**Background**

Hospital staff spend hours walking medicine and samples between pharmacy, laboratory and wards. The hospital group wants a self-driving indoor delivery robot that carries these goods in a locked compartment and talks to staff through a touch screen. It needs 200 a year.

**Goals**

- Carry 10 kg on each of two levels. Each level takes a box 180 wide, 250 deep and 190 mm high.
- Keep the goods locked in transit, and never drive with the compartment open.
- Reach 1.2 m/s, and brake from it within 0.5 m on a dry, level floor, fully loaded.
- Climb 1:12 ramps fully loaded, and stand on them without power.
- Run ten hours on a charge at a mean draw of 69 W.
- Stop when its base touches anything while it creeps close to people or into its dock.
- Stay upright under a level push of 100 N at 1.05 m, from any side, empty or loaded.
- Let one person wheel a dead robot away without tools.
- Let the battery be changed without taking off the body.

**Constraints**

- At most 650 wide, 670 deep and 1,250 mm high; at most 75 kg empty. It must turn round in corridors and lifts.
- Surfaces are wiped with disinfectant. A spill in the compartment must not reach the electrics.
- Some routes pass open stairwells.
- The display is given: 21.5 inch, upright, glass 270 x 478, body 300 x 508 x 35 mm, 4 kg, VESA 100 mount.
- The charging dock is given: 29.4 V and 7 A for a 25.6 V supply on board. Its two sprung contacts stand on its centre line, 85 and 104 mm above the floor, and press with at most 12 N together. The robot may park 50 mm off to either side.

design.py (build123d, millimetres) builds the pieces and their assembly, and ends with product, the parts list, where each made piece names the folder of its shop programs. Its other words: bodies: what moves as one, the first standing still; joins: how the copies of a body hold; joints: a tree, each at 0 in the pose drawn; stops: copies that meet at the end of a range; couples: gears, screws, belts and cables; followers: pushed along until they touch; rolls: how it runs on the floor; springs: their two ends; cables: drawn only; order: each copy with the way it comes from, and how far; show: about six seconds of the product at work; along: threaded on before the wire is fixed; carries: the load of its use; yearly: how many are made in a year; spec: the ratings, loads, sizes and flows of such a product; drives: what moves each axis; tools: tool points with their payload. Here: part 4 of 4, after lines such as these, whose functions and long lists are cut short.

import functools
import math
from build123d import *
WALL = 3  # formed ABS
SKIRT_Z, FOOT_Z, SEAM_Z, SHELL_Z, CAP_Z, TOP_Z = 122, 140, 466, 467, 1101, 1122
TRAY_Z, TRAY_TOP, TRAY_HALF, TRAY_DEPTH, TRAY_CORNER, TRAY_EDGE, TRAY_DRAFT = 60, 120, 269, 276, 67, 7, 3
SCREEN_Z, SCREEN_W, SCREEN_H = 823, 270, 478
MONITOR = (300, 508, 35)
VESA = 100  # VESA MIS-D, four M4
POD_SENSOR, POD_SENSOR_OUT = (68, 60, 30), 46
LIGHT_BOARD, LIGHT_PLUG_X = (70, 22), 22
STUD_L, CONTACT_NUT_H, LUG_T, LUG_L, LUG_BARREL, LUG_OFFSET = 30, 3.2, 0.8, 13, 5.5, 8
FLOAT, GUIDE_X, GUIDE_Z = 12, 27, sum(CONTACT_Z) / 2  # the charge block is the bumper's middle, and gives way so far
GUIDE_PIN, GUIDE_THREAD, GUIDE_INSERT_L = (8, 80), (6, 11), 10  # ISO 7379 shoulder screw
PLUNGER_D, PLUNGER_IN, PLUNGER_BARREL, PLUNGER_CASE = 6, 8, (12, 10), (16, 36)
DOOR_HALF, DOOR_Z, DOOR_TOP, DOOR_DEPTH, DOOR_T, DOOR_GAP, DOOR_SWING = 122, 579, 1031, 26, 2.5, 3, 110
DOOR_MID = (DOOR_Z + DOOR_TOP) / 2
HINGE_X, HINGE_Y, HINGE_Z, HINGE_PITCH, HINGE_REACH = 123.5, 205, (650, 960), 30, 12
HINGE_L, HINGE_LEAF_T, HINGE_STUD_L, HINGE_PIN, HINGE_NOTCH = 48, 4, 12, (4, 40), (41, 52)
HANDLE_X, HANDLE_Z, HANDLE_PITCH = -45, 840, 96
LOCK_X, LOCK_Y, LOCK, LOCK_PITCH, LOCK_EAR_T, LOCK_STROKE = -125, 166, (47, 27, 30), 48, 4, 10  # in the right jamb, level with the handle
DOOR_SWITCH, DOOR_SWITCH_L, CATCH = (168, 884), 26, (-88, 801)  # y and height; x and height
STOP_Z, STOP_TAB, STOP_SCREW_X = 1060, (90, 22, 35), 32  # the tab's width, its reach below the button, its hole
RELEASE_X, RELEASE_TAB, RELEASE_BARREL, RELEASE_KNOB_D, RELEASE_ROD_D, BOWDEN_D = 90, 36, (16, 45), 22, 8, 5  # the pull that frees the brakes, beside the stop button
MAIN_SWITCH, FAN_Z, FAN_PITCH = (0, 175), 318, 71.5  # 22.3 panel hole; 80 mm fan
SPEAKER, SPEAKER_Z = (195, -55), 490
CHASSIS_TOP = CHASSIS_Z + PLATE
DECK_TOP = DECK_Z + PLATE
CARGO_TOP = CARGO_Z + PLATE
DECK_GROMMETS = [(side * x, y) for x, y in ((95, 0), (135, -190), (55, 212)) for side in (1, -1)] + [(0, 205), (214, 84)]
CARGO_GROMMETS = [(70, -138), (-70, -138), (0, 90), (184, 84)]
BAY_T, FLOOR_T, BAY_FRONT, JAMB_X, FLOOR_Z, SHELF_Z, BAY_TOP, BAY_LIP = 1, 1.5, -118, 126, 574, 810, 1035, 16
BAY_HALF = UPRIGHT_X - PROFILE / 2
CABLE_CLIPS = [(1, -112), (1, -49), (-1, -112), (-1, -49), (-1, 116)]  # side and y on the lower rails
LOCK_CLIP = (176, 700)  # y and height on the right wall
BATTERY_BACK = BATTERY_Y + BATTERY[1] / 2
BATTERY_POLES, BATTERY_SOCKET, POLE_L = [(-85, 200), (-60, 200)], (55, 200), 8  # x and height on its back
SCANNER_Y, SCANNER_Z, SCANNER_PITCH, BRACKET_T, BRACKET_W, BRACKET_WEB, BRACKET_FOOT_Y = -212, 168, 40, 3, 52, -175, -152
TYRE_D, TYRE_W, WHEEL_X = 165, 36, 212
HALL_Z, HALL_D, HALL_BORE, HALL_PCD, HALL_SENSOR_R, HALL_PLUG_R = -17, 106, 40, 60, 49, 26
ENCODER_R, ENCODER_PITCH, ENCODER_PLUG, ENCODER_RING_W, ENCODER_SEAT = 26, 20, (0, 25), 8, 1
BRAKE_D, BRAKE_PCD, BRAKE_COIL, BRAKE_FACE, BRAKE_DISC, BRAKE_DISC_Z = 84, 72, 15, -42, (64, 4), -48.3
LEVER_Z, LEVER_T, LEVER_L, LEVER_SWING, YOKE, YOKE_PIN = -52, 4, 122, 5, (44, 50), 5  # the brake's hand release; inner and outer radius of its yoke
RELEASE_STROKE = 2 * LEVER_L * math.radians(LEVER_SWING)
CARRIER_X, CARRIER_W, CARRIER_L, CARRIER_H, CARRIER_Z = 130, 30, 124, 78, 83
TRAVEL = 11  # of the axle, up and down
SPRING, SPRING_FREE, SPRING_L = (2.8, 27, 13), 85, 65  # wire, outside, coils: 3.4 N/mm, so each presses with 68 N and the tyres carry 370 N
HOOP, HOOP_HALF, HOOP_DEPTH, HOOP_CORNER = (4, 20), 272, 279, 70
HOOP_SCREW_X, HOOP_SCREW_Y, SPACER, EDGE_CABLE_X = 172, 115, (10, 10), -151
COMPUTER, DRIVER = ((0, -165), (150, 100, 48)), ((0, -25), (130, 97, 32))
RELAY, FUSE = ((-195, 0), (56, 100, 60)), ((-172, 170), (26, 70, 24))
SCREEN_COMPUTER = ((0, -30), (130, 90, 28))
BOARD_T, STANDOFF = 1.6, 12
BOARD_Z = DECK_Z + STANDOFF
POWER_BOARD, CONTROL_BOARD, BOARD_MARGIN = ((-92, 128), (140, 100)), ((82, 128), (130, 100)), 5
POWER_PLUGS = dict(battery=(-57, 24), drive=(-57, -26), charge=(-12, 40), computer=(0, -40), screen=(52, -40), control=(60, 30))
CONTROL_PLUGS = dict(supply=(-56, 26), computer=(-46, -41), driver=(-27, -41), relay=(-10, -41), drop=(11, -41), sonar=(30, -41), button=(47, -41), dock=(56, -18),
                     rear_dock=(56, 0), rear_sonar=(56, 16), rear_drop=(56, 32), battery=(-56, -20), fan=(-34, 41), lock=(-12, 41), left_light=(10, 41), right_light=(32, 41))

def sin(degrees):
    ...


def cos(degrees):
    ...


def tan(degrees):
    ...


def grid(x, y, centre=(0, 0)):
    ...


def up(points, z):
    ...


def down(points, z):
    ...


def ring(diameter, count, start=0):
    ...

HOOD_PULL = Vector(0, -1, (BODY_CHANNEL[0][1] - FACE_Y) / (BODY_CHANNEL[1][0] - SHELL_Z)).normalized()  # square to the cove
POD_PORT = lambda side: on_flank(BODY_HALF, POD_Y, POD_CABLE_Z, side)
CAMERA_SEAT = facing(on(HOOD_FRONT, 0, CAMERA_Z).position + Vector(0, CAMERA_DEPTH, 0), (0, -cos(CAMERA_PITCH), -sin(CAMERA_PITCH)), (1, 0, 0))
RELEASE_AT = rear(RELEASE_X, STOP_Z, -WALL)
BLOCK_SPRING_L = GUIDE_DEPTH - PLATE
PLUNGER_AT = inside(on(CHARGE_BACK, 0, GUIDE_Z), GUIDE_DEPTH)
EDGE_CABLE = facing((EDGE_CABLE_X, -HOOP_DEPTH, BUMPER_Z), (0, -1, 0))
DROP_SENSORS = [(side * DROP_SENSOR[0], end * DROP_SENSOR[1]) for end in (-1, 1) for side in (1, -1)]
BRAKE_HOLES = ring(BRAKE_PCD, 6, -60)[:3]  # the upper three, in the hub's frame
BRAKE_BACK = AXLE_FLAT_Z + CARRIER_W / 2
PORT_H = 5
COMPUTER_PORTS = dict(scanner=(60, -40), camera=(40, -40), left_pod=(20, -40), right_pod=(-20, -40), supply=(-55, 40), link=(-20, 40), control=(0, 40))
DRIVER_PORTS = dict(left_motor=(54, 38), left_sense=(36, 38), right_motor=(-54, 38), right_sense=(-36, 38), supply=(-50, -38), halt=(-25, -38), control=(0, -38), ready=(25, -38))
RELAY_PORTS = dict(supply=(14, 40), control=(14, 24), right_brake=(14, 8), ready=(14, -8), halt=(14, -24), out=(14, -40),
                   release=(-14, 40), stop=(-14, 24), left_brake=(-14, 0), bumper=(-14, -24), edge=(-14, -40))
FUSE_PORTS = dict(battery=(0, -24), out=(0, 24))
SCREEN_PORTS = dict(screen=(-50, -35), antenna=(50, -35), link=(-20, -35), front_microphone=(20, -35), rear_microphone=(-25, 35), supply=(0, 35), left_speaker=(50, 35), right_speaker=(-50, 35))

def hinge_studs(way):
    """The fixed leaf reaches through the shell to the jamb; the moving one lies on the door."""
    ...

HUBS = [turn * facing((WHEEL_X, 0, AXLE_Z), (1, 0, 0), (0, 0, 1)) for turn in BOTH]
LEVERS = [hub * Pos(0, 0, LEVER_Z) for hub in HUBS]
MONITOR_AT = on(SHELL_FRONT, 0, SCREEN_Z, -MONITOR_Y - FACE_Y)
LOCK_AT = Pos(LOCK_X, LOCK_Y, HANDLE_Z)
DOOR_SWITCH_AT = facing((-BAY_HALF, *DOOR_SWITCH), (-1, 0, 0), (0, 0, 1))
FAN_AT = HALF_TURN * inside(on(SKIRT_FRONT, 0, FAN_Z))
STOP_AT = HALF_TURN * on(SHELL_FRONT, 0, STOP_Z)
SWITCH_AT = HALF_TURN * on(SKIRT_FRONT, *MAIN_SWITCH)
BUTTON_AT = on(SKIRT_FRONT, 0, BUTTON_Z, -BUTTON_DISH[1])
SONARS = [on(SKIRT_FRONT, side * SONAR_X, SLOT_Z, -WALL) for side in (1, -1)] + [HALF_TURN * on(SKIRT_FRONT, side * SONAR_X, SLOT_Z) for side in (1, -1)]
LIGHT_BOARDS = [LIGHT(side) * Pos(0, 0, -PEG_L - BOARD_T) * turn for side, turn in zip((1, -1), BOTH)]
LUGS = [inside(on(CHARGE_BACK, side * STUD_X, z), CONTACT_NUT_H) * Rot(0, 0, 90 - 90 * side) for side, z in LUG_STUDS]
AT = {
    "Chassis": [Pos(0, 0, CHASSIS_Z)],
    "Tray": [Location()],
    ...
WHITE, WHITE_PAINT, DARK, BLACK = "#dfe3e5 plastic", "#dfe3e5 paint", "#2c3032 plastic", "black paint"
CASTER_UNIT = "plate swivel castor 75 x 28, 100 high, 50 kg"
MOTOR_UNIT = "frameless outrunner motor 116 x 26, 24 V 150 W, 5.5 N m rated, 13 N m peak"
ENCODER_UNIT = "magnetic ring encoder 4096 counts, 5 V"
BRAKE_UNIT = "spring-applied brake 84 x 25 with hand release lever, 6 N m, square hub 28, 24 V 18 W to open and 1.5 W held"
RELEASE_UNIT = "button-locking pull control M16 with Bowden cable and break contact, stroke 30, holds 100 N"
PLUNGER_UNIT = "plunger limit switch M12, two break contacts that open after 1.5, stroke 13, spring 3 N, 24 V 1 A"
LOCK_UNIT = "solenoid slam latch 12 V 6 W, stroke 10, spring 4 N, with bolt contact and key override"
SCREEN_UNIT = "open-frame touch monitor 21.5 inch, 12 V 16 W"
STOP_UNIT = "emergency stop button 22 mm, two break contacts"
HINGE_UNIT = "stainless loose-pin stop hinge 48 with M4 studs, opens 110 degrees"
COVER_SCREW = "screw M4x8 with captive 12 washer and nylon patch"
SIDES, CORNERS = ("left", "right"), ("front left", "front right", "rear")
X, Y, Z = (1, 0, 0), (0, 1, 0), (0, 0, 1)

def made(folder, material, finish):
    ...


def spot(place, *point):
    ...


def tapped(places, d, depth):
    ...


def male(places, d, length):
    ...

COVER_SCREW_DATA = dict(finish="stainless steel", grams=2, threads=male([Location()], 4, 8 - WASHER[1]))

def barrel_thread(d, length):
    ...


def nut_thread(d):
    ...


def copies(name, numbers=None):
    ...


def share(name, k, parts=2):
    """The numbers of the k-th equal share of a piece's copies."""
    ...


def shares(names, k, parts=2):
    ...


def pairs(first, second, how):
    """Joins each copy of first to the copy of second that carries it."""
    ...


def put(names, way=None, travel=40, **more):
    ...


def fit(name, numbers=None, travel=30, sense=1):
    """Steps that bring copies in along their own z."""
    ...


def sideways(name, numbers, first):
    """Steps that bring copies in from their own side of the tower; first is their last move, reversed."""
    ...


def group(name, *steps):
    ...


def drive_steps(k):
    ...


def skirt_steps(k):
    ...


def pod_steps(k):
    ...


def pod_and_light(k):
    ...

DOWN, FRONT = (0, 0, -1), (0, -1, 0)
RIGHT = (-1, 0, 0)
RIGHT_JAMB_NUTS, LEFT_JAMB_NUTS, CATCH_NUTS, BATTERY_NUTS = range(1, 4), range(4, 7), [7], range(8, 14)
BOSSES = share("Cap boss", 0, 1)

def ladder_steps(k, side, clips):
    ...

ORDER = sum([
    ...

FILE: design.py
    fit("Hoop spacer"), fit("Bumper hoop", travel=130, sense=-1), fit("Hoop screw"), fit("Bumper rubber"),  # the rubber is bent round the hoop and stuck on from outside
    *(group(f"contact {k + 1}", put(f"Contact-{k + 1}"), fit("Contact stud", share("Contact stud", k), sense=-1)) for k in range(2)),
    group("charge block", put("Charge block-1"), fit("Guide insert"), *(put(f"@contact {n}", FRONT, 35) for n in (1, 2)), fit("Contact nut", travel=15), fit("Ring lug", travel=15), fit("Lug nut", travel=15)),
    group("guide", put("Guide bracket-1"), fit("Guide bearing"), fit("Guide bearing screw", travel=50), put(["Bumper switch-1", "Bumper switch plunger-1"], Y, 45), fit("Bumper switch nut", travel=35)),
    put("@guide", path=[[0, 18, 0], [0, 0, 80]]), fit("Guide bracket screw"), put(copies("Block spring"), FRONT), put(copies("Stop sleeve"), FRONT), put("@charge block", FRONT), fit("Guide pin", travel=95),
    # The rods' screws are tightened last, with the axle run up and down, so that each rod settles in its bushes.
    fit("Guide rod"), fit("Rod screw", share("Rod screw", 0)), fit("Droop stop", travel=200), drive_steps(0), drive_steps(1),
    fit("Axle beam", travel=120), fit("Beam screw", travel=50), fit("Spring seat", share("Spring seat", 1), 120),
    fit("Bump stop", travel=120), fit("Spring", travel=120), fit("Spring seat", share("Spring seat", 0), 40), put(copies("Spring clip"), RIGHT, 20),
    group("battery tray", put("Battery tray-1"), fit("Clinch nut", BATTERY_NUTS, 10), fit("Battery strap"), fit("Strap screw")),
    put("@battery tray", Z, 80), fit("Battery tray screw"), fit("Fuse holder"), fit("Unit screw", [1, 2]),
    group("scanner", put("Scanner bracket-1"), fit("Laser scanner"), fit("Scanner screw")), put("@scanner", Z, 60), fit("Bracket screw"),
    fit("Post", range(1, 7)), fit("Post screw", range(1, 7)),
    group("drive deck", put("Drive deck-1"), fit("Standoff", sense=-1), fit("Grommet", range(1, 9)), fit("Power board"), fit("Control board"), fit("Board screw"),
          fit("Navigation computer"), fit("Servo driver"), fit("Safety relay"), fit("Unit screw", range(3, 13)), fit("Post", range(7, 11)), fit("Post screw", range(13, 17))),
    put("@drive deck", Z, 60), fit("Post screw", range(7, 13)), fit("Rod screw", share("Rod screw", 1)),
    *(group(f"hinge bracket {k + 1}", put(f"Hinge bracket-{k + 1}"), fit("Bay stud", [13 + 2 * k, 14 + 2 * k], 45, -1)) for k in range(2)),
    group("left wall", put("Left bay wall-1"), fit("Bay stud", range(9, 13), 45, -1), fit("Clinch nut", LEFT_JAMB_NUTS, 10), *(put(f"@hinge bracket {n}", RIGHT, 60) for n in (1, 2)),
          put(copies("Hinge fixed leaf"), Y), fit("Hinge nut", share("Hinge nut", 0))),
    group("right wall", put("Right bay wall-1"), fit("Bay stud", range(1, 9), 45, -1), fit("Clinch nut", RIGHT_JAMB_NUTS, 10)),
    group("shelf", put("Shelf-1"), fit("Clinch nut", CATCH_NUTS, 10)),
    group("bay", put("Bay front-1"), put("@shelf", Y), put("@left wall", X), put("@right wall", RIGHT), put("Bay floor-1", DOWN), put("Bay roof-1", Z),
          fit("Door catch"), fit("Door switch"), put("Door switch nut-1", path=[[40, 0, 0], [0, 60, 0]]), fit("Cable clip", [6])),
    ladder_steps(0, "right", [3, 4, 5]), ladder_steps(1, "left", [1, 2]),
    group("cargo deck", put("Cargo deck-1"), fit("Grommet", range(9, 13)), fit("Screen computer"), fit("Speaker"), fit("Unit screw", range(13, 21))),
    group("tower", put("@bay"), put("@right ladder", RIGHT), put("@left ladder", X), fit("Frame nut", range(1, 17)), put("@cargo deck", DOWN, 60), fit("Upright screw")),
    put("@tower", Z, 60), fit("Post screw", range(17, 21)),
    group("screen", put(["Monitor-1", "Touch glass-1"]), fit("Screen cradle", sense=-1), fit("Monitor screw"), fit("Screen gasket")),
    put("@screen", FRONT, 60), fit("Cradle screw", travel=50), *sideways("Frame nut", range(17, 21), (0, 15, 0)),
    put(["Lock body-1", "Lock bolt-1"], RIGHT, 70), fit("Lock screw", travel=40), fit("Frame nut", [21, 22]),
    put("Lock seal-1", path=[[45, 0, 0], [0, 60, 0]]),
    *(group(f"cap boss {n}", put(f"Cap boss-{n}"), fit("Cap insert", [n])) for n in BOSSES),
    group("top plate", put("Top plate-1"), fit("Roof nut"), fit("Grommet", [13]), put(["Release body-1", "Release knob-1"], Y, 50), fit("Release nut", travel=45)),
    group("cap", put("Cap-1"), *(put(f"@cap boss {n}", DOWN) for n in BOSSES), fit("Antenna", sense=-1), put("@top plate", DOWN), fit("Cap screw")),
    put("@cap", Z, 70), *sideways("Roof screw", range(1, 5), (0, 0, -40)),
    put("Battery-1", Y, 280), fit("Battery screw"),
    skirt_steps(0), skirt_steps(1), pod_steps(0), pod_steps(1),
    group("bezel", put("Bezel-1"), fit("Bezel insert")),
    group("hood", put("Camera hood-1"), put("Depth camera-1", -HOOD_PULL, 50), fit("Camera screw"), fit("Red window")),
    group("front shell", put("Front shell-1"), put("@bezel", FRONT), fit("Bezel screw"), put("@hood", HOOD_PULL), fit("Hood screw"), pod_and_light(0), pod_and_light(1), put("Shell seam-1", RIGHT)),
    put("@front shell", FRONT, 260), fit("Shell screw", range(1, 5)),
    group("rear shell", put("Rear shell-1"), put(["Stop button-1", "Stop button head-1"], Y, 45), fit("Switch nut", [2], 45), put("Shell seam-2", X)),
    put("@rear shell", Y, 260), fit("Shell screw", range(5, 17)),
    group("door lip", put("Door lip-1"), fit("Lip stud", sense=-1)),
    group("door", put("Door-1"), put("@door lip", Y), fit("Lip nut"), fit("Handle"), put("Striker-1", FRONT), fit("Handle screw", travel=60), put(copies("Hinge moving leaf"), Y), fit("Hinge nut", share("Hinge nut", 1))),
    put("@door", path=[[0.3 - DOOR_GAP, 0, 0], [0, 100, 0]], aside={"Lock bolt-1": [-LOCK_STROKE, 0, 0]}), fit("Hinge pin", travel=45),
], [])

BODIES = {"frame": ["Chassis-1"], "lock bolt": ["Lock bolt-1"], "plunger": ["Bumper switch plunger-1"], "release knob": ["Release knob-1"],
          "door": shares(["Door", "Door lip", "Lip stud", "Lip nut", "Handle", "Striker", "Handle screw", "Hinge moving leaf"], 0, 1) + shares(["Hinge nut"], 1),
          "charge block": shares(["Charge block", "Guide insert", "Guide pin", "Contact", "Contact stud", "Contact nut", "Ring lug", "Lug nut"], 0, 1),
          "axle": shares(["Axle beam", "Beam screw", "Carrier", "Axle clamp", "Clamp screw", "Bush", "Axle", "Axle grommet", "Slot grommet", "Key", "Stator", "Hall board", "Hall board screw",
                          "Encoder head", "Encoder screw", "Bearing inner ring", "Brake body", "Brake screw"], 0, 1) + shares(["Spring seat"], 1)}
JOINTS = [
    # The coil or the key draws the bolt, the striker pushes it back by its bevel; the latch's own spring throws it
    dict(name="lock", type="slide", on="frame", moves="lock bolt", at=spot(LOCK_AT), axis=RIGHT, range=[0, LOCK_STROKE]),
    dict(name="door", type="hinge", on="frame", moves="door", at=[HINGE_X, HINGE_Y, DOOR_MID], axis=DOWN, range=[0, DOOR_SWING], after={"lock": LOCK_STROKE}, holds_by="hand"),
    # At 0 all five wheels stand on a level floor; above 0 the drive wheels ride a sill or a ramp's crest, below 0 they follow a dip.
    dict(name="suspension", type="slide", on="frame", moves="axle", at=[0, 0, CARRIER_Z + CARRIER_H / 2], axis=Z, range=[-TRAVEL, TRAVEL]),
    dict(name="bumper", type="slide", on="frame", moves="charge block", at=spot(PLUNGER_AT), axis=Y, range=[0, FLOAT]),
    dict(name="bumper switch", type="slide", on="frame", moves="plunger", at=spot(PLUNGER_AT), axis=Y, range=[0, FLOAT + 1]),
    dict(name="release", type="slide", on="frame", moves="release knob", at=spot(RELEASE_AT), axis=Y, range=[0, RELEASE_STROKE], holds_by=["Release knob-1", "Release body-1"]),
]
STOPS = [
    dict(joint="lock", at=LOCK_STROKE, between=["Lock bolt-1", "Lock body-1"]),
    dict(joint="door", at=0, between=["Door-1", "Shelf-1"]), dict(joint="door", at=DOOR_SWING, between=["Hinge moving leaf-1", "Hinge fixed leaf-1"]),
    dict(joint="suspension", at=-TRAVEL, between=["Carrier-1", "Droop stop-1"]), dict(joint="suspension", at=TRAVEL, between=["Spring seat-5", "Bump stop-1"]),
    dict(joint="bumper", at=0, between=["Guide pin-1", "Guide bearing-1"]), dict(joint="bumper", at=FLOAT, between=["Charge block-1", "Stop sleeve-1"]),
]
SPRINGS = [{"copy": copy, "from": [body, spot(place)], "to": ["frame", spot(place, 0, 0, length)]}
           for name, body, length in (("Spring", "axle", SPRING_L), ("Block spring", "charge block", BLOCK_SPRING_L)) for copy, place in zip(copies(name), AT[name])]
# The release's sleeve bears on the left brake's lever and its wire runs on to the right one's, so both are pulled alike.
COUPLES = [dict(follows="left release", drive="release", ratio=LEVER_SWING / RELEASE_STROKE, cable=True), dict(follows="right release", drive="left release", ratio=1, cable=True)]
for k, side in enumerate(SIDES):
    BODIES[f"{side} lever"] = [f"Brake lever-{k + 1}"]
    BODIES[f"{side} wheel"] = shares(["Hub drum", "Hub cover", "Hub screw", "Hub plug", "Brake disc", "Magnet ring", "Tyre", "Encoder ring", "Shaft seal", "Bearing outer ring"], k)
    JOINTS += [dict(name=f"{side} drive", type="hinge", on="axle", moves=f"{side} wheel", at=spot(HUBS[k]), axis=X),
               dict(name=f"{side} release", type="hinge", on="axle", moves=f"{side} lever", at=spot(LEVERS[k]), axis=(0, 2 * k - 1, 0), range=[0, LEVER_SWING])]
for k, corner in enumerate(CORNERS):
    BODIES[f"{corner} fork"], BODIES[f"{corner} caster"] = [f"Caster fork-{k + 1}"], [f"Caster wheel-{k + 1}"]
    JOINTS += [dict(name=f"{corner} swivel", type="hinge", on="frame", moves=f"{corner} fork", at=spot(AT["Caster fork"][k]), axis=Z),
               dict(name=f"{corner} roll", type="hinge", on=f"{corner} fork", moves=f"{corner} caster", at=spot(AT["Caster wheel"][k]), axis=X)]

JOINS = [
    *pairs("Contact stud", "Contact", "press"), *pairs("Bumper rubber", "Bumper hoop", "glue"), *pairs("Bush", "Carrier", "glue"), *pairs("Standoff", "Drive deck", "press"),
    *pairs("Bump stop", "Guide rod", "press"), *pairs("Guide insert", "Charge block", "press"), *pairs("Lip stud", "Door lip", "press"),
    *pairs("Axle grommet", "Axle", "glue"), *pairs("Slot grommet", "Axle", "glue"),  # potted with the cables
    *pairs("Key", "Axle", "press"), *pairs("Stator", "Axle", "glue"), *pairs("Shaft seal", "Hub cover", "press"), *pairs("Hub plug", "Hub drum", "press"),
    *([f"Bearing outer ring-{2 * n - 1 + k}", f"{seat}-{n}", "press"] for n in (1, 2) for k, seat in enumerate(("Hub drum", "Hub cover"))),
    *pairs("Magnet ring", "Hub drum", "glue"), *pairs("Encoder ring", "Hub drum", "glue"), *pairs("Tyre", "Hub drum", "glue"),
    # The bay's seams are welded all along and dressed, so that it holds a spill and wipes clean.
    *([f"{pan}-1", f"{wall} bay wall-1", "weld"] for pan in ("Bay front", "Bay floor", "Bay roof", "Shelf") for wall in ("Left", "Right")),
    *([f"{pan}-1", "Bay front-1", "weld"] for pan in ("Bay floor", "Bay roof", "Shelf")),
    *([nut, f"{sheet}-1", "press"] for sheet, numbers in (("Right bay wall", RIGHT_JAMB_NUTS), ("Left bay wall", LEFT_JAMB_NUTS), ("Shelf", CATCH_NUTS), ("Battery tray", BATTERY_NUTS))
      for nut in copies("Clinch nut", numbers)),
    *([stud, sheet, "press"] for stud, sheet in zip(copies("Bay stud"), ["Right bay wall-1"] * 8 + ["Left bay wall-1"] * 4 + ["Hinge bracket-1"] * 2 + ["Hinge bracket-2"] * 2)),
    *pairs("Roof nut", "Top plate", "press"), *pairs("Hinge pin", "Hinge fixed leaf", "press"),
    *([f"Cable clip-{n}", "Rail-3" if side > 0 else "Rail-1", "glue"] for n, (side, _) in enumerate(CABLE_CLIPS, 1)), ["Cable clip-6", "Right bay wall-1", "glue"],
    ["Lock seal-1", "Right bay wall-1", "glue"], ["Drip rail-1", "Skirt-2", "glue"],
    *pairs("Screen gasket", "Monitor", "glue"), *pairs("Ledge insert", "Panel lug", "press"), ["Shell seam-1", "Front shell-1", "glue"], ["Shell seam-2", "Rear shell-1", "glue"],
    *(join for name in ("Ledge", "Panel lug", "Dock receiver", "Microphone", "Skirt seam", "Waist seal") for join in pairs(name, "Skirt", "glue")),
    *pairs("Oval window", "Dock receiver", "glue"), ["Tongue-1", "Front panel-1", "glue"], ["Tongue-2", "Rear panel-1", "glue"], *pairs("Slot window", "Front panel", "glue"),
    *([f"Pod insert-{k + 1}", f"{SIDES[k // 3].title()} pod-1", "press"] for k in range(6)),
    *pairs("Bezel insert", "Bezel", "press"), *pairs("Red window", "Camera hood", "glue"), *pairs("Light lens", "Front shell", "glue"),
    *pairs("Cap boss", "Cap", "glue"), *pairs("Cap insert", "Cap boss", "press"), *pairs("Antenna", "Cap", "glue"),
]


# ---------------------------------------------------------------- Harness
# Each lead to a cover or service panel has a plug and a hand's length of slack there; the leads are drawn taut and without plugs
def cable(d, colour, *corners, body="frame", bend=3.3):
    """Runs through the corners in bends of so many diameters; a body's name among them hands the run over to that body, in a free loop."""
    names = [c for c in corners if isinstance(c, str)]
    switch = corners.index(names[0]) if names else None
    points = [Vector(*c) for c in corners if not isinstance(c, str)]
    ways = [(b - a).normalized() for a, b in zip(points, points[1:])]
    marks = [(body, points[0], ways[0])]
    for k, (point, before, after) in enumerate(zip(points[1:], ways, ways[1:]), 1):
        back, body = bend * d * tan(before.get_angle(after) / 2), names[0] if k == switch else body
        marks += [] if k == switch else [(body, point - before * back, before), (body, point + after * back, after)]
    marks.append((body, points[-1], ways[-1]))
    return {"d": d, "finish": f"{colour} rubber", "through": [[name, [round(v, 2) for v in point], [round(v, 3) for v in way]] for name, point, way in marks]}


def port(unit, ports, name, level=DECK_TOP):
    return (unit[0][0] + ports[name][0], unit[0][1] + ports[name][1], level + unit[1][2] + PORT_H)


def plug(name, on_board=CONTROL_BOARD, shift=0):
    x, y = (CONTROL_PLUGS if on_board is CONTROL_BOARD else POWER_PLUGS)[name]
    return (on_board[0][0] + x + shift, on_board[0][1] + y, BOARD_Z + BOARD_T)


def at(point, z):
    return (point[0], point[1], z)


def over(start, z, end):
    """Leaves start upright, crosses at height z and drops into end."""
    return [at(start, z), at(end, z), end]


def via(centre, k, count, radius=7.5):
    """The k-th of so many places round a grommet's bore."""
    x, y = ring(2 * radius, count)[k]
    return (centre[0] + x, centre[1] + y)


def arch(d, colour, start, z, end):
    return cable(d, colour, start, *over(start, z, end))


def motor_cables(k):
    """They loop forward, round the axle's beam and springs."""
    s, side, hub = 1 - 2 * k, SIDES[k], HUBS[k]
    runs = []
    for d, y, out, start, corner, socket, z in ((4.2, -1.4, 0, (28, 3), -17, "motor", 335), (2.8, 2.1, -5, (HALL_PLUG_R - 3, HALL_Z + 1.5), HALL_Z + 1.5, "sense", 350)):
        turn = spot(hub, 0, y, DECK_GROMMETS[0][0] + out - WHEEL_X)
        x, lane = turn[0], 2.5 * turn[1]
        runs.append(cable(d, "black", spot(hub, start[0], y, start[1]), spot(hub, 0, y, corner), turn, (x, turn[1] - 25, 104), "frame", (x, lane - 85, 178), (x, lane, 236),
                          *over((x, lane), z, port(DRIVER, DRIVER_PORTS, f"{side}_{socket}")), body="axle"))
    encoder = [spot(hub, *p) for p in ((ENCODER_R, 6, 16), (ENCODER_R, 19, 16), (*ENCODER_PLUG, 16), (*ENCODER_PLUG, HALL_Z))]
    brake, way = lambda r: spot(hub, r * cos(45), s * r * sin(45), BRAKE_BACK + 5), via(DECK_GROMMETS[k], k, 2)
    runs.append(cable(3.5, "grey", brake(BRAKE_D / 2), brake(95), "frame", (s * 128, -92, 190), (way[0], -70, 215), at(way, 238),
                      *over(way, 382 - 30 * k, port(RELAY, RELAY_PORTS, f"{side}_brake")), body="axle"))
    return runs + [cable(2, "grey", *encoder, body="axle")]


def release_cables():
    """The Bowden sleeve, its bare wire between the levers, and the lead of the pull's contact."""
    high, low, end = CARGO_GROMMETS[3], DECK_GROMMETS[7], spot(RELEASE_AT, 0, 0, -RELEASE_BARREL[1])
    tip = lambda k, out: spot(LEVERS[k], LEVER_L, 0, out)
    lane, lead, level = (high[0] - 5, high[1]), (high[0] - 5, high[1] + 6), tip(0, 0)[2]
    contact = spot(RELEASE_AT, -5.5, 0, -RELEASE_BARREL[1])
    bowden = cable(BOWDEN_D, "black", end, (end[0], lane[1], STOP_Z), at(lane, STOP_Z), at(lane, 425), at(low, 305), at(low, level), (low[0], 45, level),
                   "left lever", (low[0], 20, level), tip(0, 20), tip(0, LEVER_T / 2), bend=7)
    bowden["through"].insert(0, ["release knob", spot(RELEASE_AT, 0, 0, 5 - RELEASE_BARREL[1]), FRONT])
    return [
        bowden,
        cable(1.6, "grey", tip(0, LEVER_T / 2), tip(0, -20), "right lever", tip(1, -20), tip(1, LEVER_T / 2), body="left lever"),
        cable(3, "yellow", contact, (contact[0], lead[1], STOP_Z), at(lead, STOP_Z), *over(lead, 444, port(RELAY, RELAY_PORTS, "release"))),
    ]


def side_cables(k):
    s, side = 1 - 2 * k, SIDES[k]
    low, high, rear_way, lane = DECK_GROMMETS[2 + k], CARGO_GROMMETS[k], DECK_GROMMETS[4 + k], s * 177
    drop, sonar, light, pod_way = via(low, 2 * k, 5 - k), via(low, 3, 5 - k), via(high, 0, 4), via(high, 1, 4)
    sensor, rear_sensor, lamp = DROP_SENSORS[k], DROP_SENSORS[2 + k], LIGHT_BOARDS[k] * Pos(LIGHT_PLUG_X, 0)
    rear_sonar, rear_drop = via(rear_way, 1 + 2 * k, 8), via(rear_way, 7 - 2 * k, 8)
    lamp_run = [spot(lamp), spot(lamp, 0, 0, -18), (s * 163, -112, 700), (lane, -112, 620), (lane, -112, 512), at(light, 512), *over(light, 432 - 7 * k, plug(f"{side}_light"))]
    pod_bend = spot(POD_PORT(s), 0, 0, -28)
    speaker = (s * (SPEAKER[0] - 18), SPEAKER[1], SPEAKER_Z)
    return [
        cable(2.5, "grey", at(sensor, TRAY_Z + 9), at(sensor, 84), (s * 195, -245, 84), (s * 195, -225, 150), at(drop, 190), *over(drop, 372 + 34 * k, plug("drop", shift=s * 2.5))),
        cable(3, "grey", spot(SONARS[k], 0, 0, -20), spot(SONARS[k], 0, 0, -45), at(sonar, 232), *over(sonar, 364 + 34 * k, plug("sonar", shift=s * 2))),
        cable(3, "grey", spot(SONARS[3 - k], 0, 0, -20), spot(SONARS[3 - k], 0, 0, -38), at(rear_sonar, 225), *over(rear_sonar, 342 + 25 * k, plug("rear_sonar", shift=s * 1.5))),
        cable(2.5, "grey", at(rear_sensor, TRAY_Z + 9), at(rear_sensor, 100), (s * 160, 204, 243), at(rear_drop, 243), *over(rear_drop, 330 + 29 * k, plug("rear_drop", shift=s * 1.5))),
        *(cable(1.4, colour, *(tuple(Vector(p) + Vector(apart, apart, 0)) for p in lamp_run)) for colour, apart in (("red", -0.8), ("black", 0.8))),
        cable(4, "black", spot(POD_PORT(s), 0, 0, POD_SENSOR_OUT - POD_SENSOR[2]), pod_bend, at(pod_bend, 526), at(pod_way, 526), *over(pod_way, 400, port(COMPUTER, COMPUTER_PORTS, f"{side}_pod"))),
        cable(2.5, "red", speaker, (s * 140, *speaker[1:]), *over((s * 120, -20), 518, port(SCREEN_COMPUTER, SCREEN_PORTS, f"{side}_speaker", CARGO_TOP))),
        cable(2, "black", spot(AT["Antenna"][k], 40, 0, -2), spot(AT["Antenna"][k], 40, 0, -13 - 3 * k), (CARGO_GROMMETS[0][0] + 2 * s, -131, TOP_Z - WALL - 13 - 3 * k),
              *over((CARGO_GROMMETS[0][0] + 2 * s, -131), 538, spot(Pos(port(SCREEN_COMPUTER, SCREEN_PORTS, "antenna", CARGO_TOP)), 2 * s, 0, 0))),
    ]

def harness():
    fuse = lambda name: port(FUSE, FUSE_PORTS, name, CHASSIS_TOP)
    power = lambda name, shift=0: plug(name, POWER_BOARD, shift)
    computer, driver, relay = (functools.partial(port, *unit) for unit in ((COMPUTER, COMPUTER_PORTS), (DRIVER, DRIVER_PORTS), (RELAY, RELAY_PORTS)))
    screen = lambda name: port(SCREEN_COMPUTER, SCREEN_PORTS, name, CARGO_TOP)
    plus, minus, data = ((x, BATTERY_BACK + POLE_L, z) for x, z in (*BATTERY_POLES, BATTERY_SOCKET))
    _, _, left, right, rear_left, rear_right, back, _ = DECK_GROMMETS
    switch = lambda x, depth, pole=-1: spot(SWITCH_AT, x, 5 * pole, -depth)
    feed, ground, gauge = (back[0] + 3, back[1] + 5), (minus[0] + 10, rear_right[1] + 4), (data[0] - 4, rear_left[1] - 2)
    ways = dict(edge=right, bumper=left, button=via(left, 2, 5), scanner=via(left, 4, 5, 7), camera=via(CARGO_GROMMETS[0], 3, 4), link=via(CARGO_GROMMETS[1], 3, 4),
                front_microphone=via(CARGO_GROMMETS[0], 2, 4), **{name: via(CARGO_GROMMETS[2], k, 5) for k, name in enumerate(("supply", "switch", "rear_microphone", "lock", "stop"))})
    dock = lambda k, depth: spot(AT["Dock receiver"][k], 0, 0, depth)
    latch, flag = (-BAY_HALF - 7, LOCK_CLIP[0] - 4, HANDLE_Z - LOCK[2] / 2), (-BAY_HALF - 7, LOCK_CLIP[0] + 2)
    lug = lambda k, past: spot(LUGS[k], LUG_OFFSET, 0, LUG_L + past)
    strip_lead = lambda k, way, z: [lug(k, 0), lug(k, 16), at(lug(k, 16), 128), "frame", (-88 + 14 * k, -245, 140 - 8 * k), at(way, 192 - 14 * k), at(way, z)]
    to_switch, from_switch = (back[0] - 5, back[1] + 4), (back[0] - 1, back[1] - 4)
    charge = [cable(4, "red", *strip_lead(0, via(right, 0, 4, 7), 378), at(to_switch, 378), at(to_switch, 245), switch(5.5, 54, 1), switch(5.5, 38, 1), body="charge block"),
              cable(4, "red", switch(-5.5, 38, 1), switch(-5.5, 54, 1), at(from_switch, 240), *over(from_switch, 366, power("charge", 2.5))),
              cable(4, "black", *strip_lead(1, via(right, 1, 4, 7), 392), at(power("charge", -2.5), 392), power("charge", -2.5), body="charge block")]
    return [
        cable(5, "red", plus, (plus[0], 216, plus[2]), (-115, 216, plus[2]), *over((0, 0), plus[2], fuse("battery"))[1:]),
        cable(5, "red", fuse("out"), at(fuse("out"), 168), switch(5.5, 58), switch(5.5, 38)),
        cable(5, "red", switch(-5.5, 38), switch(-5.5, 58), at(feed, 250), at(feed, 352), *over((-110, 190), 352, power("battery", 3.6))),
        cable(5, "black", minus, (minus[0], ground[1], minus[2]), at(ground, 250), *over(ground, 340, power("battery", -3.6))),
        cable(3, "blue", data, (data[0], gauge[1], data[2]), at(gauge, 250), *over(gauge, 322, plug("battery"))),
        arch(7, "orange", power("drive"), 368, relay("supply")), arch(7, "orange", relay("out"), 362, driver("supply")),
        arch(5, "yellow", relay("halt"), 402, driver("halt")), arch(3, "yellow", driver("ready"), 411, relay("ready")), arch(4, "yellow", plug("relay"), 418, relay("control")),
        arch(5, "black", power("computer"), 343, computer("supply")), arch(4, "black", power("control"), 318, plug("supply")),
        cable(5, "black", power("screen"), at(power("screen"), 420), at(ways["supply"], 420), *over(ways["supply"], 530, screen("supply"))),
        arch(3.5, "blue", plug("computer"), 345, computer("control")), arch(3.5, "blue", plug("driver"), 328, driver("control")),
        cable(4, "blue", computer("link"), at(computer("link"), 385), at(ways["link"], 385), *over(ways["link"], 522, screen("link"))),
        cable(5, "black", spot(MONITOR_AT, 0, 0, -MONITOR[2]), (0, -132, SCREEN_Z), *over((0, -132), 532, screen("screen"))),
        cable(3.5, "black", spot(CAMERA_SEAT), spot(CAMERA_SEAT, 0, 0, -30), at(ways["camera"], 488), *over(ways["camera"], 385, computer("camera"))),
        cable(4, "black", (0, SCANNER_Y + 25, SCANNER_Z + 14), (0, SCANNER_Y + 55, SCANNER_Z + 14), at(ways["scanner"], 210), *over(ways["scanner"], 345, computer("scanner"))),
        cable(3, "grey", spot(BUTTON_AT, 0, 0, -26), spot(BUTTON_AT, 0, 0, -55), (60, -215, 143), at(ways["button"], 200), *over(ways["button"], 356, plug("button"))),
        cable(3, "yellow", spot(EDGE_CABLE, 0, 0, HOOP[0]), spot(EDGE_CABLE, 0, 0, -28), (EDGE_CABLE_X, -238, 175), at(ways["edge"], 215), *over(ways["edge"], 350, relay("edge"))),
        cable(4, "yellow", spot(PLUNGER_AT, 0, 0, PLUNGER_CASE[1]), spot(PLUNGER_AT, 0, 0, 54), at(spot(PLUNGER_AT, 0, 0, 54), 126), (75, -195, 130), at(ways["bumper"], 205), *over(ways["bumper"], 422, relay("bumper"))),
        *(cable(2, "grey", spot(place, 0, 0, 6), spot(place, 0, 0, 30), at(ways[name], 447), *over(ways[name], 516, screen(name))) for place, name in zip(AT["Microphone"], ("front_microphone", "rear_microphone"))),
        *(cable(3, "grey", dock(k, 12), dock(k, 35), *over(dock(k, 35), dock(k, 35)[2], plug(name))[1:]) for k, name in enumerate(("dock", "rear_dock"))),
        cable(2.5, "red", spot(FAN_AT, -40, 0, 12), spot(FAN_AT, -62, 0, 12), *over((0, 0), FAN_Z - 2, plug("fan"))[1:]),
        cable(4, "white", latch, at(latch, 505), at(ways["lock"], 505), *over(ways["lock"], 410, plug("lock", shift=-2))),
        cable(3, "white", spot(DOOR_SWITCH_AT, 0, 0, 6), spot(DOOR_SWITCH_AT, 0, 0, 27), (-177, DOOR_SWITCH[0], 810), at(flag, 750), *over(flag, 513, at(ways["switch"], 490)), *over(ways["switch"], 402, plug("lock", shift=3))),
        cable(4, "yellow", spot(STOP_AT, 0, 0, -36), (0, 112, STOP_Z), (-178, 112, STOP_Z), (-178, 112, 520), at(ways["stop"], 520), *over(ways["stop"], 436, relay("stop"))),
        *charge, *release_cables(), *motor_cables(0), *motor_cables(1), *side_cables(0), *side_cables(1),
    ]


product = {
    "name": "Hospital delivery robot",
    "yearly": 200,
    "pieces": {
        "Chassis": made("chassis", "mild steel S235", BLACK),
        "Tray": made("tray", "ABS", DARK),
        "Tray screw": dict(bought=f"button head {COVER_SCREW}", **COVER_SCREW_DATA),
        "Charge block": made("charge_block", "acetal (POM)", DARK),
        "Guide insert": dict(bought="INSERT M6x10"),
        "Guide pin": dict(bought="shoulder screw ISO 7379 8 x 80, M6, hardened and ground", finish="steel", grams=39, threads=male([Location()], *GUIDE_THREAD)),
        "Block spring": made("block_spring", "stainless steel 304", "stainless steel"),
        "Stop sleeve": dict(bought="steel spacer sleeve 10 x 8.4 x 19", finish="zinc steel", grams=3),
        "Guide bracket": made("guide_bracket", "mild steel S235", BLACK),
        "Guide bracket screw": dict(bought="ISO7380 M5x8"),
        "Guide bearing": dict(bought="flanged linear ball bushing LMH8LUU", finish="steel", grams=45),
        "Guide bearing screw": dict(bought="ISO7380 M3x10"),
        "Bumper switch": dict(bought=PLUNGER_UNIT, finish="nickel", grams=30, threads=barrel_thread(*PLUNGER_BARREL)),
        "Bumper switch plunger": dict(bought=PLUNGER_UNIT, finish="stainless steel", grams=7),
        "Bumper switch nut": dict(bought="panel nut M12x1", finish="nickel", grams=3, threads=nut_thread(12)),
        "Contact": made("contact", "brass C260", "nickel"),
        "Contact stud": dict(bought="STUD M4x30"),
        "Contact nut": dict(bought="ISO4032 M4"),
        "Ring lug": dict(bought="right-angle crimp ring terminal M4, 2.5 mm2", finish="nickel", grams=1, material="copper"),
        "Lug nut": dict(bought="ISO10511 M4"),
        "Drop sensor": dict(bought="infrared drop sensor 5 V 20 mA", finish="black plastic", grams=5),
        "Drop sensor screw": dict(bought="ISO7380 M3x10"),
        "Earthing chain": dict(bought="antistatic drag chain with ring lug", finish="blackened steel", grams=6),
        "Chain screw": dict(bought="ISO7380 M4x6"),
        "Caster bridge": made("caster_bridge", "mild steel S235", BLACK),
        "Bridge screw": dict(bought="ISO7380 M6x16"),
        "Bridge nut": dict(bought="ISO7040 M6"),
        "Caster plate": dict(bought=CASTER_UNIT, finish="blackened steel", grams=150),
        "Caster fork": dict(bought=CASTER_UNIT, finish="blackened steel", grams=170),
        "Caster wheel": dict(bought=CASTER_UNIT, finish="#23272d rubber", grams=130),
        "Caster screw": dict(bought="ISO7380 M6x16"),
        "Caster nut": dict(bought="ISO7040 M6"),
        "Hoop spacer": dict(bought="steel spacer 10 x 10 for M5", finish="zinc steel", grams=4),
        "Bumper hoop": made("bumper_hoop", "mild steel S235", BLACK),
        "Hoop screw": dict(bought="ISO10642 M5x20"),
        "Bumper rubber": dict(bought="pressure-sensitive safety edge 26 x 16 with 8k2 end resistor, self-adhesive, made to length", finish="#33383a rubber", grams=540, material="rubber EPDM"),
        "Axle": made("axle", "alloy steel 42CrMo4", "blackened steel"),
        "Axle grommet": dict(bought="thin-wall cable bush for a 9 bore", finish="black plastic", grams=1, material="PA6"),
        "Slot grommet": dict(bought="thin-wall oval cable bush 16 x 8", finish="black plastic", grams=1, material="PA6"),
        "Key": dict(bought="parallel key DIN 6885 A 6x6x14", finish="steel", grams=4),
        "Stator": dict(bought=MOTOR_UNIT, finish="copper", grams=1150, threads=tapped(down(ring(HALL_PCD, 3, 60), HALL_Z), 3, 7) + tapped(up([(ENCODER_R, end * ENCODER_PITCH / 2) for end in (-1, 1)], 8), 3, 5)),
        "Hall board": made("hall_board", "FR4", "green plastic"),
        "Hall board screw": dict(bought="ISO7380 M3x6"),
        "Encoder head": dict(bought=ENCODER_UNIT, finish="black plastic", grams=4),
        "Encoder screw": dict(bought="ISO7380 M3x6"),
        "Encoder ring": dict(bought=ENCODER_UNIT, finish="#4a3b33 plastic", grams=9),
        "Bearing inner ring": dict(bought="BEARING 6003"),
        "Bearing outer ring": dict(bought="BEARING 6003"),
        "Shaft seal": dict(bought="radial shaft seal 17x30x5", finish="black rubber", grams=4, material="rubber NBR"),
        "Hub drum": made("hub_drum", "aluminium 6061-T6", "#2a2d30 aluminium"),
        "Magnet ring": dict(bought=MOTOR_UNIT, finish="steel", grams=380),
        "Tyre": dict(bought="solid tyre 165 x 36, non-marking", finish="#24272a rubber", grams=300, material="rubber NR"),
        "Hub cover": made("hub_cover", "aluminium 6061-T6", "#2a2d30 aluminium"),
        "Hub screw": dict(bought="ISO4762 M4x12"),
        "Hub plug": dict(bought="press-in sealing plug for an 18 hole", finish="black rubber", grams=1, material="rubber NBR"),
        "Brake body": dict(bought=BRAKE_UNIT, finish="blackened steel", grams=690, threads=tapped(down(BRAKE_HOLES, BRAKE_BACK), 4, 12)),
        "Brake lever": dict(bought=BRAKE_UNIT, finish="zinc steel", grams=65),
        "Brake disc": dict(bought=BRAKE_UNIT, finish="#6b5a44 plastic", grams=25),
        "Brake screw": dict(bought="ISO4762 M4x40"),
        "Carrier": made("carrier", "aluminium 6061-T6", "aluminium"),
        "Axle clamp": made("axle_clamp", "aluminium 6061-T6", "aluminium"),
        "Clamp screw": dict(bought="ISO7380 M6x35"),
        "Bush": dict(bought="linear ball bushing LM12UU", finish="steel", grams=42),
        "Axle beam": made("axle_beam", "aluminium 6061-T6", "aluminium"),
        "Beam screw": dict(bought="ISO4762 M6x45"),
        "Guide rod": made("guide_rod", "hardened shaft steel", "steel"),
        "Rod screw": dict(bought="ISO7380 M6x16"),
        "Droop stop": dict(bought="polyurethane buffer ring 24 x 12.5 x 5, 90 Shore A", finish="#c86428 rubber", grams=2, material="TPU"),
        "Bump stop": dict(bought="polyurethane buffer tube 19 x 11.6, 90 Shore A, cut to 54", finish="#c86428 rubber", grams=10, material="TPU"),
        "Spring": made("spring", "spring steel", "blackened steel"),
        "Spring seat": dict(bought="large washer ISO 7093 12", finish="zinc steel", grams=22),
        "Spring clip": dict(bought="DIN6799 10"),
        "Post": made("post", "free-cutting steel 11SMnPb30", "zinc steel"),
        "Post screw": dict(bought="ISO7380 M6x16"),
        "Battery tray": made("battery_tray", "steel DC01", BLACK),
        "Battery": dict(bought="slide-in LiFePO4 battery 25.6 V 27 Ah with handle, protection board, thermistor and RS485 charge gauge", finish="#2860b0 plastic", grams=6800),
        "Battery strap": made("battery_strap", "steel DC01", BLACK),
        "Strap screw": dict(bought="ISO7380 M4x8"),
        "Battery tray screw": dict(bought="ISO7380 M4x8"),
        "Battery screw": dict(bought="ISO7380 M4x8"),
        "Fuse holder": dict(bought="MIDI fuse 40 A 58 V in covered holder", finish="black plastic", grams=60),
        "Scanner bracket": made("scanner_bracket", "aluminium 5052-H32", "aluminium"),
        "Bracket screw": dict(bought="ISO7380 M4x8"),
        "Laser scanner": dict(bought="laser scanner 25 m, 12 V 3 W", finish="black plastic", grams=130, threads=tapped(down(grid(SCANNER_PITCH, SCANNER_PITCH), 0), 3, 7)),
        "Scanner screw": dict(bought="ISO7380 M3x8"),
        "Drive deck": made("drive_deck", "aluminium 5052-H32", "aluminium"),
        "Grommet": dict(bought="cable grommet for a 28 hole in 4 mm", finish="black rubber", grams=3, material="rubber EPDM"),
        "Standoff": dict(bought="STANDOFF M3x12"),
        "Power board": made("power_board", "FR4", "green plastic"),
        "Control board": made("control_board", "FR4", "green plastic"),
        "Board screw": dict(bought="ISO7380 M3x6"),
        "Navigation computer": dict(bought="fanless navigation computer with inertial sensor, 24 V 20 W", finish="#3c4046 aluminium", grams=950),
        "Servo driver": dict(bought="two-channel hub servo driver 24 V, 15 A rated and 30 A peak a channel, with logic supply, halt inputs and ready contact, CAN and RS485", finish="#1d1f22 aluminium", grams=430),
        "Safety relay": dict(bought="two-channel safety relay with 40 A DC contactor, inputs for stop, bumper switch, 8k2 edge, run, ready, release and timed muting, delayed cut-off and two brake outputs, 24 V 3 W", finish="#e2c020 plastic", grams=380),
        "Unit screw": dict(bought="ISO7380 M4x6"),
        "Cargo deck": made("cargo_deck", "aluminium 5052-H32", "aluminium"),
        "Screen computer": dict(bought="screen computer with radio and audio amplifier, 12 V 6 W", finish="#3c4046 aluminium", grams=380),
        "Speaker": dict(bought="boxed speaker 8 ohm 5 W", finish="black plastic", grams=95),
        "Upright": made("upright", "aluminium 6063-T6", "aluminium"),
        "Upright screw": dict(bought="ISO7380 M5x16"),
        "Rail": made("rail", "aluminium 6063-T6", "aluminium"),
        "Rail screw": dict(bought="ISO7380 M5x30"),
        "Cable clip": dict(bought="self-adhesive cable clip 22 x 14", finish="black plastic", grams=1, material="PA6"),
        "Left bay wall": made("left_bay_wall", "stainless steel 304", "stainless steel"),
        "Right bay wall": made("right_bay_wall", "stainless steel 304", "stainless steel"),
        "Bay front": made("bay_front", "stainless steel 304", "stainless steel"),
        "Bay floor": made("bay_floor", "stainless steel 304", "stainless steel"),
        "Bay roof": made("bay_roof", "stainless steel 304", "stainless steel"),
        "Shelf": made("shelf", "stainless steel 304", "stainless steel"),
        "Bay stud": dict(bought="STUD M5x35", material="stainless steel 420", finish="stainless steel"),  # the hardened grade, for stainless sheet
        "Frame nut": dict(bought="serrated flange nut DIN 6923 M5", finish="zinc steel", grams=2, threads=tapped([Pos(0, 0, 5)], 5, 5)),
        "Hinge bracket": made("hinge_bracket", "aluminium 5052-H32", "aluminium"),
        "Clinch nut": dict(bought="CLINCH M4", material="stainless steel 420", finish="stainless steel"),  # the hardened grade, for stainless sheet
        "Lock body": dict(bought=LOCK_UNIT, finish="zinc steel", grams=190),
        "Lock bolt": dict(bought=LOCK_UNIT, finish="stainless steel", grams=30),
        "Lock screw": dict(bought="ISO7380 M5x30"),
        "Lock seal": dict(bought="self-adhesive EPDM frame 37 x 40 x 3 with a 27 x 30 window", finish="black rubber", grams=2, material="rubber EPDM"),
        "Door switch": dict(bought="inductive door switch M12, range 8, NPN, 12 V 10 mA", finish="nickel", grams=20, threads=barrel_thread(12, DOOR_SWITCH_L)),
        "Door switch nut": dict(bought="panel nut M12x1", finish="nickel", grams=3, threads=nut_thread(12)),
        "Door catch": dict(bought="magnetic catch 15 N with M4 stud", finish="nickel", grams=16, threads=male([Location()], 4, 5)),
        "Screen cradle": made("screen_cradle", "aluminium 5052-H32", "aluminium"),
        "Cradle screw": dict(bought="ISO7380 M5x30"),
        "Monitor": dict(bought=SCREEN_UNIT, finish="#1b1c1e paint", grams=3200, threads=tapped(down(grid(VESA, VESA), -MONITOR[2]), 4, 10)),
        "Touch glass": dict(bought=SCREEN_UNIT, finish="#b88cc4 plastic", grams=800),
        "Monitor screw": dict(bought="ISO7380 M4x10"),
        "Screen gasket": made("screen_gasket", "foam", "black foam"),
        "Top plate": made("top_plate", "aluminium 5052-H32", "aluminium"),
        "Roof nut": dict(bought="CLINCH M5"),
        "Roof screw": dict(bought="ISO7380 M5x30"),
        "Release body": dict(bought=RELEASE_UNIT, finish="nickel", grams=55, threads=barrel_thread(*RELEASE_BARREL)),
        "Release knob": dict(bought=RELEASE_UNIT, finish="#e2c020 plastic", grams=25),
        "Release nut": dict(bought="steel panel nut M16x1", finish="nickel", grams=4, threads=nut_thread(16)),
        "Skirt": made("skirt", "ABS", WHITE),
        "Skirt screw": dict(bought=f"button head {COVER_SCREW}", **COVER_SCREW_DATA),
        "Skirt seam": dict(bought="self-adhesive EPDM strip 20 x 1.5, cut to 340", finish="#c9cdcf rubber", grams=12, material="rubber EPDM"),
        "Waist seal": dict(bought="self-adhesive sponge EPDM seal 5 x 6, cut to length", finish="#c9cdcf rubber", grams=8, material="foam"),
        "Ledge": made("ledge", "ABS", "grey plastic"),
        "Panel lug": made("panel_lug", "ABS", "grey plastic"),
        "Ledge insert": dict(bought="INSERT M4x6"),
        "Front panel": made("front_panel", "ABS", WHITE),
        "Rear panel": made("rear_panel", "ABS", WHITE),
        "Tongue": made("tongue", "ABS", "grey plastic"),
        "Panel screw": dict(bought="ISO7380 M4x8", finish="blackened steel"),
        "Slot window": made("slot_window", "acrylic", "#15161c plastic"),
        "Sonar": dict(bought="ultrasonic sensor M16, RS485, 5 V 15 mA", finish="#23252b plastic", grams=12, threads=barrel_thread(16, 20)),
        "Sonar nut": dict(bought="panel nut M16x1", finish="black plastic", grams=1, threads=nut_thread(16)),
        "Power button": dict(bought="stainless push button 19 mm, 24 V 3 A", finish="stainless steel", grams=22, threads=barrel_thread(19, 26)),
        "Button nut": dict(bought="panel nut M19x1", finish="nickel", grams=4, threads=nut_thread(19)),
        "Main switch": dict(bought="two-pole rotary battery switch 22 mm, 48 V 50 A", finish="#b02020 plastic", grams=55, threads=barrel_thread(22, 38)),
        "Switch nut": dict(bought="panel nut M22x1", finish="black plastic", grams=2, threads=nut_thread(22)),
        "Fan": dict(bought="fan 80 x 25, 12 V 1.5 W", finish="black plastic", grams=75, material="PBT-GF30"),
        "Fan guard": dict(bought="finger guard for an 80 fan", finish="black plastic", grams=9, material="PA6"),
        "Fan screw": dict(bought="ISO7380 M4x40"),
        "Fan nut": dict(bought="ISO10511 M4"),
        "Dock receiver": dict(bought="infrared docking receiver 38 kHz, 5 V 10 mA", finish="black plastic", grams=16, material="ABS"),
        "Oval window": made("oval_window", "acrylic", "#9a9cc4 plastic"),
        "Microphone": dict(bought="self-adhesive sealed microphone 12 x 6, 3 V", finish="black plastic", grams=2),
        "Drip rail": dict(bought="self-adhesive EPDM drip rail 5 x 8, cut to 313", finish="#c9cdcf rubber", grams=15, material="rubber EPDM"),
        "Front shell": made("front_shell", "ABS", WHITE),
        "Rear shell": made("rear_shell", "ABS", WHITE),
        "Shell screw": dict(bought=f"pin-in-socket security {COVER_SCREW}", **COVER_SCREW_DATA),
        "Shell seam": dict(bought="self-adhesive EPDM strip 20 x 1.5, cut to 640", finish="#c9cdcf rubber", grams=23, material="rubber EPDM"),
        "Bezel": made("bezel", "ABS", "#f0f2f2 plastic"),
        "Bezel insert": dict(bought="INSERT M3x5"),
        "Bezel screw": dict(bought="ISO7380 M3x6"),
        "Left pod": made("left_pod", "PA12", WHITE_PAINT),
        "Right pod": made("right_pod", "PA12", WHITE_PAINT),
        "Pod insert": dict(bought="INSERT M4x6"),
        "Pod screw": dict(bought="ISO7380 M4x8"),
        "Pod sensor": dict(bought="time-of-flight side sensor, USB 5 V 1 W", finish="#14171c plastic", grams=60),
        "Pod sensor screw": dict(bought="TAPPING 2.2x6.5"),
        "Light lens": made("light_lens", "resin", "#5cc8ff plastic"),
        "Light board": made("light_board", "FR4", "white plastic"),
        "Light board screw": dict(bought="TAPPING 2.2x6.5"),
        "Camera hood": made("camera_hood", "PA12", "#e6e6dc paint"),
        "Hood screw": dict(bought="TAPPING 2.9x9.5"),
        "Depth camera": dict(bought="depth camera module, field 87 x 58 degrees, USB 5 V 2 W", finish="black plastic", grams=20),
        "Camera screw": dict(bought="TAPPING 2.2x6.5"),
        "Red window": made("red_window", "acrylic", "#9c1f28 plastic"),
        "Stop button": dict(bought=STOP_UNIT, finish="#e2c020 plastic", grams=30, threads=barrel_thread(22, 36)),
        "Stop button head": dict(bought=STOP_UNIT, finish="#c81e1e plastic", grams=12),
        "Cap": made("cap", "ABS", "#30353c plastic"),
        "Cap boss": made("cap_boss", "ABS", "grey plastic"),
        "Cap insert": dict(bought="INSERT M4x6"),
        "Cap screw": dict(bought="ISO7380 M4x10"),
        "Antenna": dict(bought="self-adhesive antenna, WLAN and 4G", finish="black plastic", grams=5),
        "Door": made("door", "aluminium 5052-H32", WHITE_PAINT),
        "Door lip": made("door_lip", "aluminium 5052-H32", WHITE_PAINT),
        "Lip stud": dict(bought="STUD M4x12"),
        "Lip nut": dict(bought="ISO10511 M4"),
        "Hinge fixed leaf": dict(bought=HINGE_UNIT, finish="stainless steel", grams=55, threads=male(hinge_studs(1), 4, HINGE_STUD_L)),
        "Hinge moving leaf": dict(bought=HINGE_UNIT, finish="stainless steel", grams=30, threads=male(hinge_studs(-1), 4, HINGE_STUD_L)),
        "Hinge pin": dict(bought="ISO2338 4x40", finish="stainless steel"),
        "Hinge nut": dict(bought="ISO10511 M4"),
        "Handle": dict(bought="bow handle, 96 centres", finish="aluminium", grams=32, threads=tapped(down([(end * HANDLE_PITCH / 2, 0) for end in (-1, 1)], 0), 4, 9)),
        "Striker": made("striker", "stainless steel 430", "stainless steel"),
        "Handle screw": dict(bought="ISO7380 M4x12"),
    },
    "bodies": BODIES,
    "joins": JOINS,
    "joints": JOINTS,
    "stops": STOPS,
    "springs": SPRINGS,
    "couples": COUPLES,
    "followers": [dict(joint="bumper switch", between=["Bumper switch plunger-1", "Charge block-1"], toward=-1)],
    "drives": [*(dict(joint=f"{side} drive", by=[f"Stator-{k + 1}", f"Magnet ring-{k + 1}"], rated=5.5, peak=13, speed=835, brake=True) for k, side in enumerate(SIDES)),
               dict(joint="lock", by=["Lock body-1", "Lock bolt-1"], rated=8, peak=12, speed=100, brake=False)],
    "rolls": {"along": FRONT, "wheels": [[f"{side} drive", f"Tyre-{k + 1}"] for k, side in enumerate(SIDES)] + [[f"{corner} roll", f"Caster wheel-{k + 1}"] for k, corner in enumerate(CORNERS)]},
    "tools": [{"on": "Bay floor-1", "at": [0, 30, FLOOR_Z], "payload_kg": 10}, {"on": "Shelf-1", "at": [0, 30, SHELF_Z], "payload_kg": 10}],
    "carries": [{"on": ["Bay floor-1"], "newtons": 100}, {"on": ["Shelf-1"], "newtons": 100}],
    # Supply rails
    #   25.6 V, 25 A peak: battery, 40 A fuse, the main switch's first pole, power board.
    #   29.4 V, 7 A: charging strips, the main switch's second pole, power board (10 A fuse and two blocking diodes, so the strips are dead off the dock). Off cuts battery and dock alike.
    #     The battery reports charge, current and temperature on the control board's bus; a divider on the power board tells that board the dock's voltage.
    #   25.6 V, 16 A peak: power board (20 A fuse), safety relay, servo driver, both stators (6 A rated, 15 A peak a phase).
    #   25.6 V, 1.6 A peak: from the same fuse, ahead of the contactor, the safety relay feeds both brakes and, by the halt cable, the driver's logic.
    #     The relay's chain is stop button, safety edge, bumper switch, the release's contact, the driver's ready contact and the control board's run line, in series.
    #     Any of them opens the halt lines: the driver stops at 1.6 m/s2, which is rated torque with a full load, and the relay opens its contactor and lets the brakes close at rest, or after 0.8 s.
    #     If the ready contact opens (the driver has tripped or lost its enable) or power fails, they close at once. The board drops run to park, and at a drop, an open door or a reset.
    #     Its back-off line mutes edge and bumper switch for 2 s, once, for the robot to creep back from what it touched.
    #     The pull beside the stop button opens both brakes without power and locks, so that one person can wheel the robot away; its contact keeps the drives off.
    #   25.6 V, 1.2 A: power board (5 A fuse) to the navigation computer, which feeds scanner, depth camera and both pod sensors over their own cables.
    #   12 V, 2 A: power board to the screen computer, which feeds monitor, speakers, microphones and antennas.
    #   12 V, 1 A: power board to the control board, whose switches drive latch, fan and both lights. Door switch and bolt contact lie in series: the robot leaves only when both are made.
    #   5 V, 0.3 A: the control board's converter to the drop sensors, sonars and docking receivers, which it reads with the power button and the safety relay's status contact; run and back-off leave by the same plug.
    #   5 V, 0.1 A: servo driver to each Hall board and its encoder, by the thin cable through the axle.
    # Speeds: 1.2 m/s while scanner and depth camera see a free floor; 0.3 m/s close to things that they or the sonars see.
    #   Near stairs, which the map marks, 0.3 m/s at most, and 0.12 m/s after backing until the casters have swung round.
    #   0.12 m/s backward, into the dock and within 150 of anything, where touch guards: it then stops in 9, inside the edge's 10 and the charge block's 12.
    "cables": harness(),
    "order": ORDER,
    "show": [
        {"light": True, "seconds": 0.3},
        {"move": {"roll": 500}, "seconds": 1.3},
        {"move": {"lock": LOCK_STROKE}, "seconds": 0.3},
        {"move": {"door": DOOR_SWING}, "seconds": 1.2},
        {"move": {"door": 0}, "seconds": 1},
        {"move": {"lock": 0}, "seconds": 0.2},
        {"move": {f"{corner} swivel": 180 for corner in CORNERS}, "seconds": 0.6},
        {"move": {"roll": 0}, "seconds": 1.8},
    ],
    "spec": {"size": [584, 604, TOP_Z], "grams": 60000, "volts": 25.6, "watts": 69, "run_hours": 10, "mates": [["Screen cradle-1", "VESA 100"]]},
}
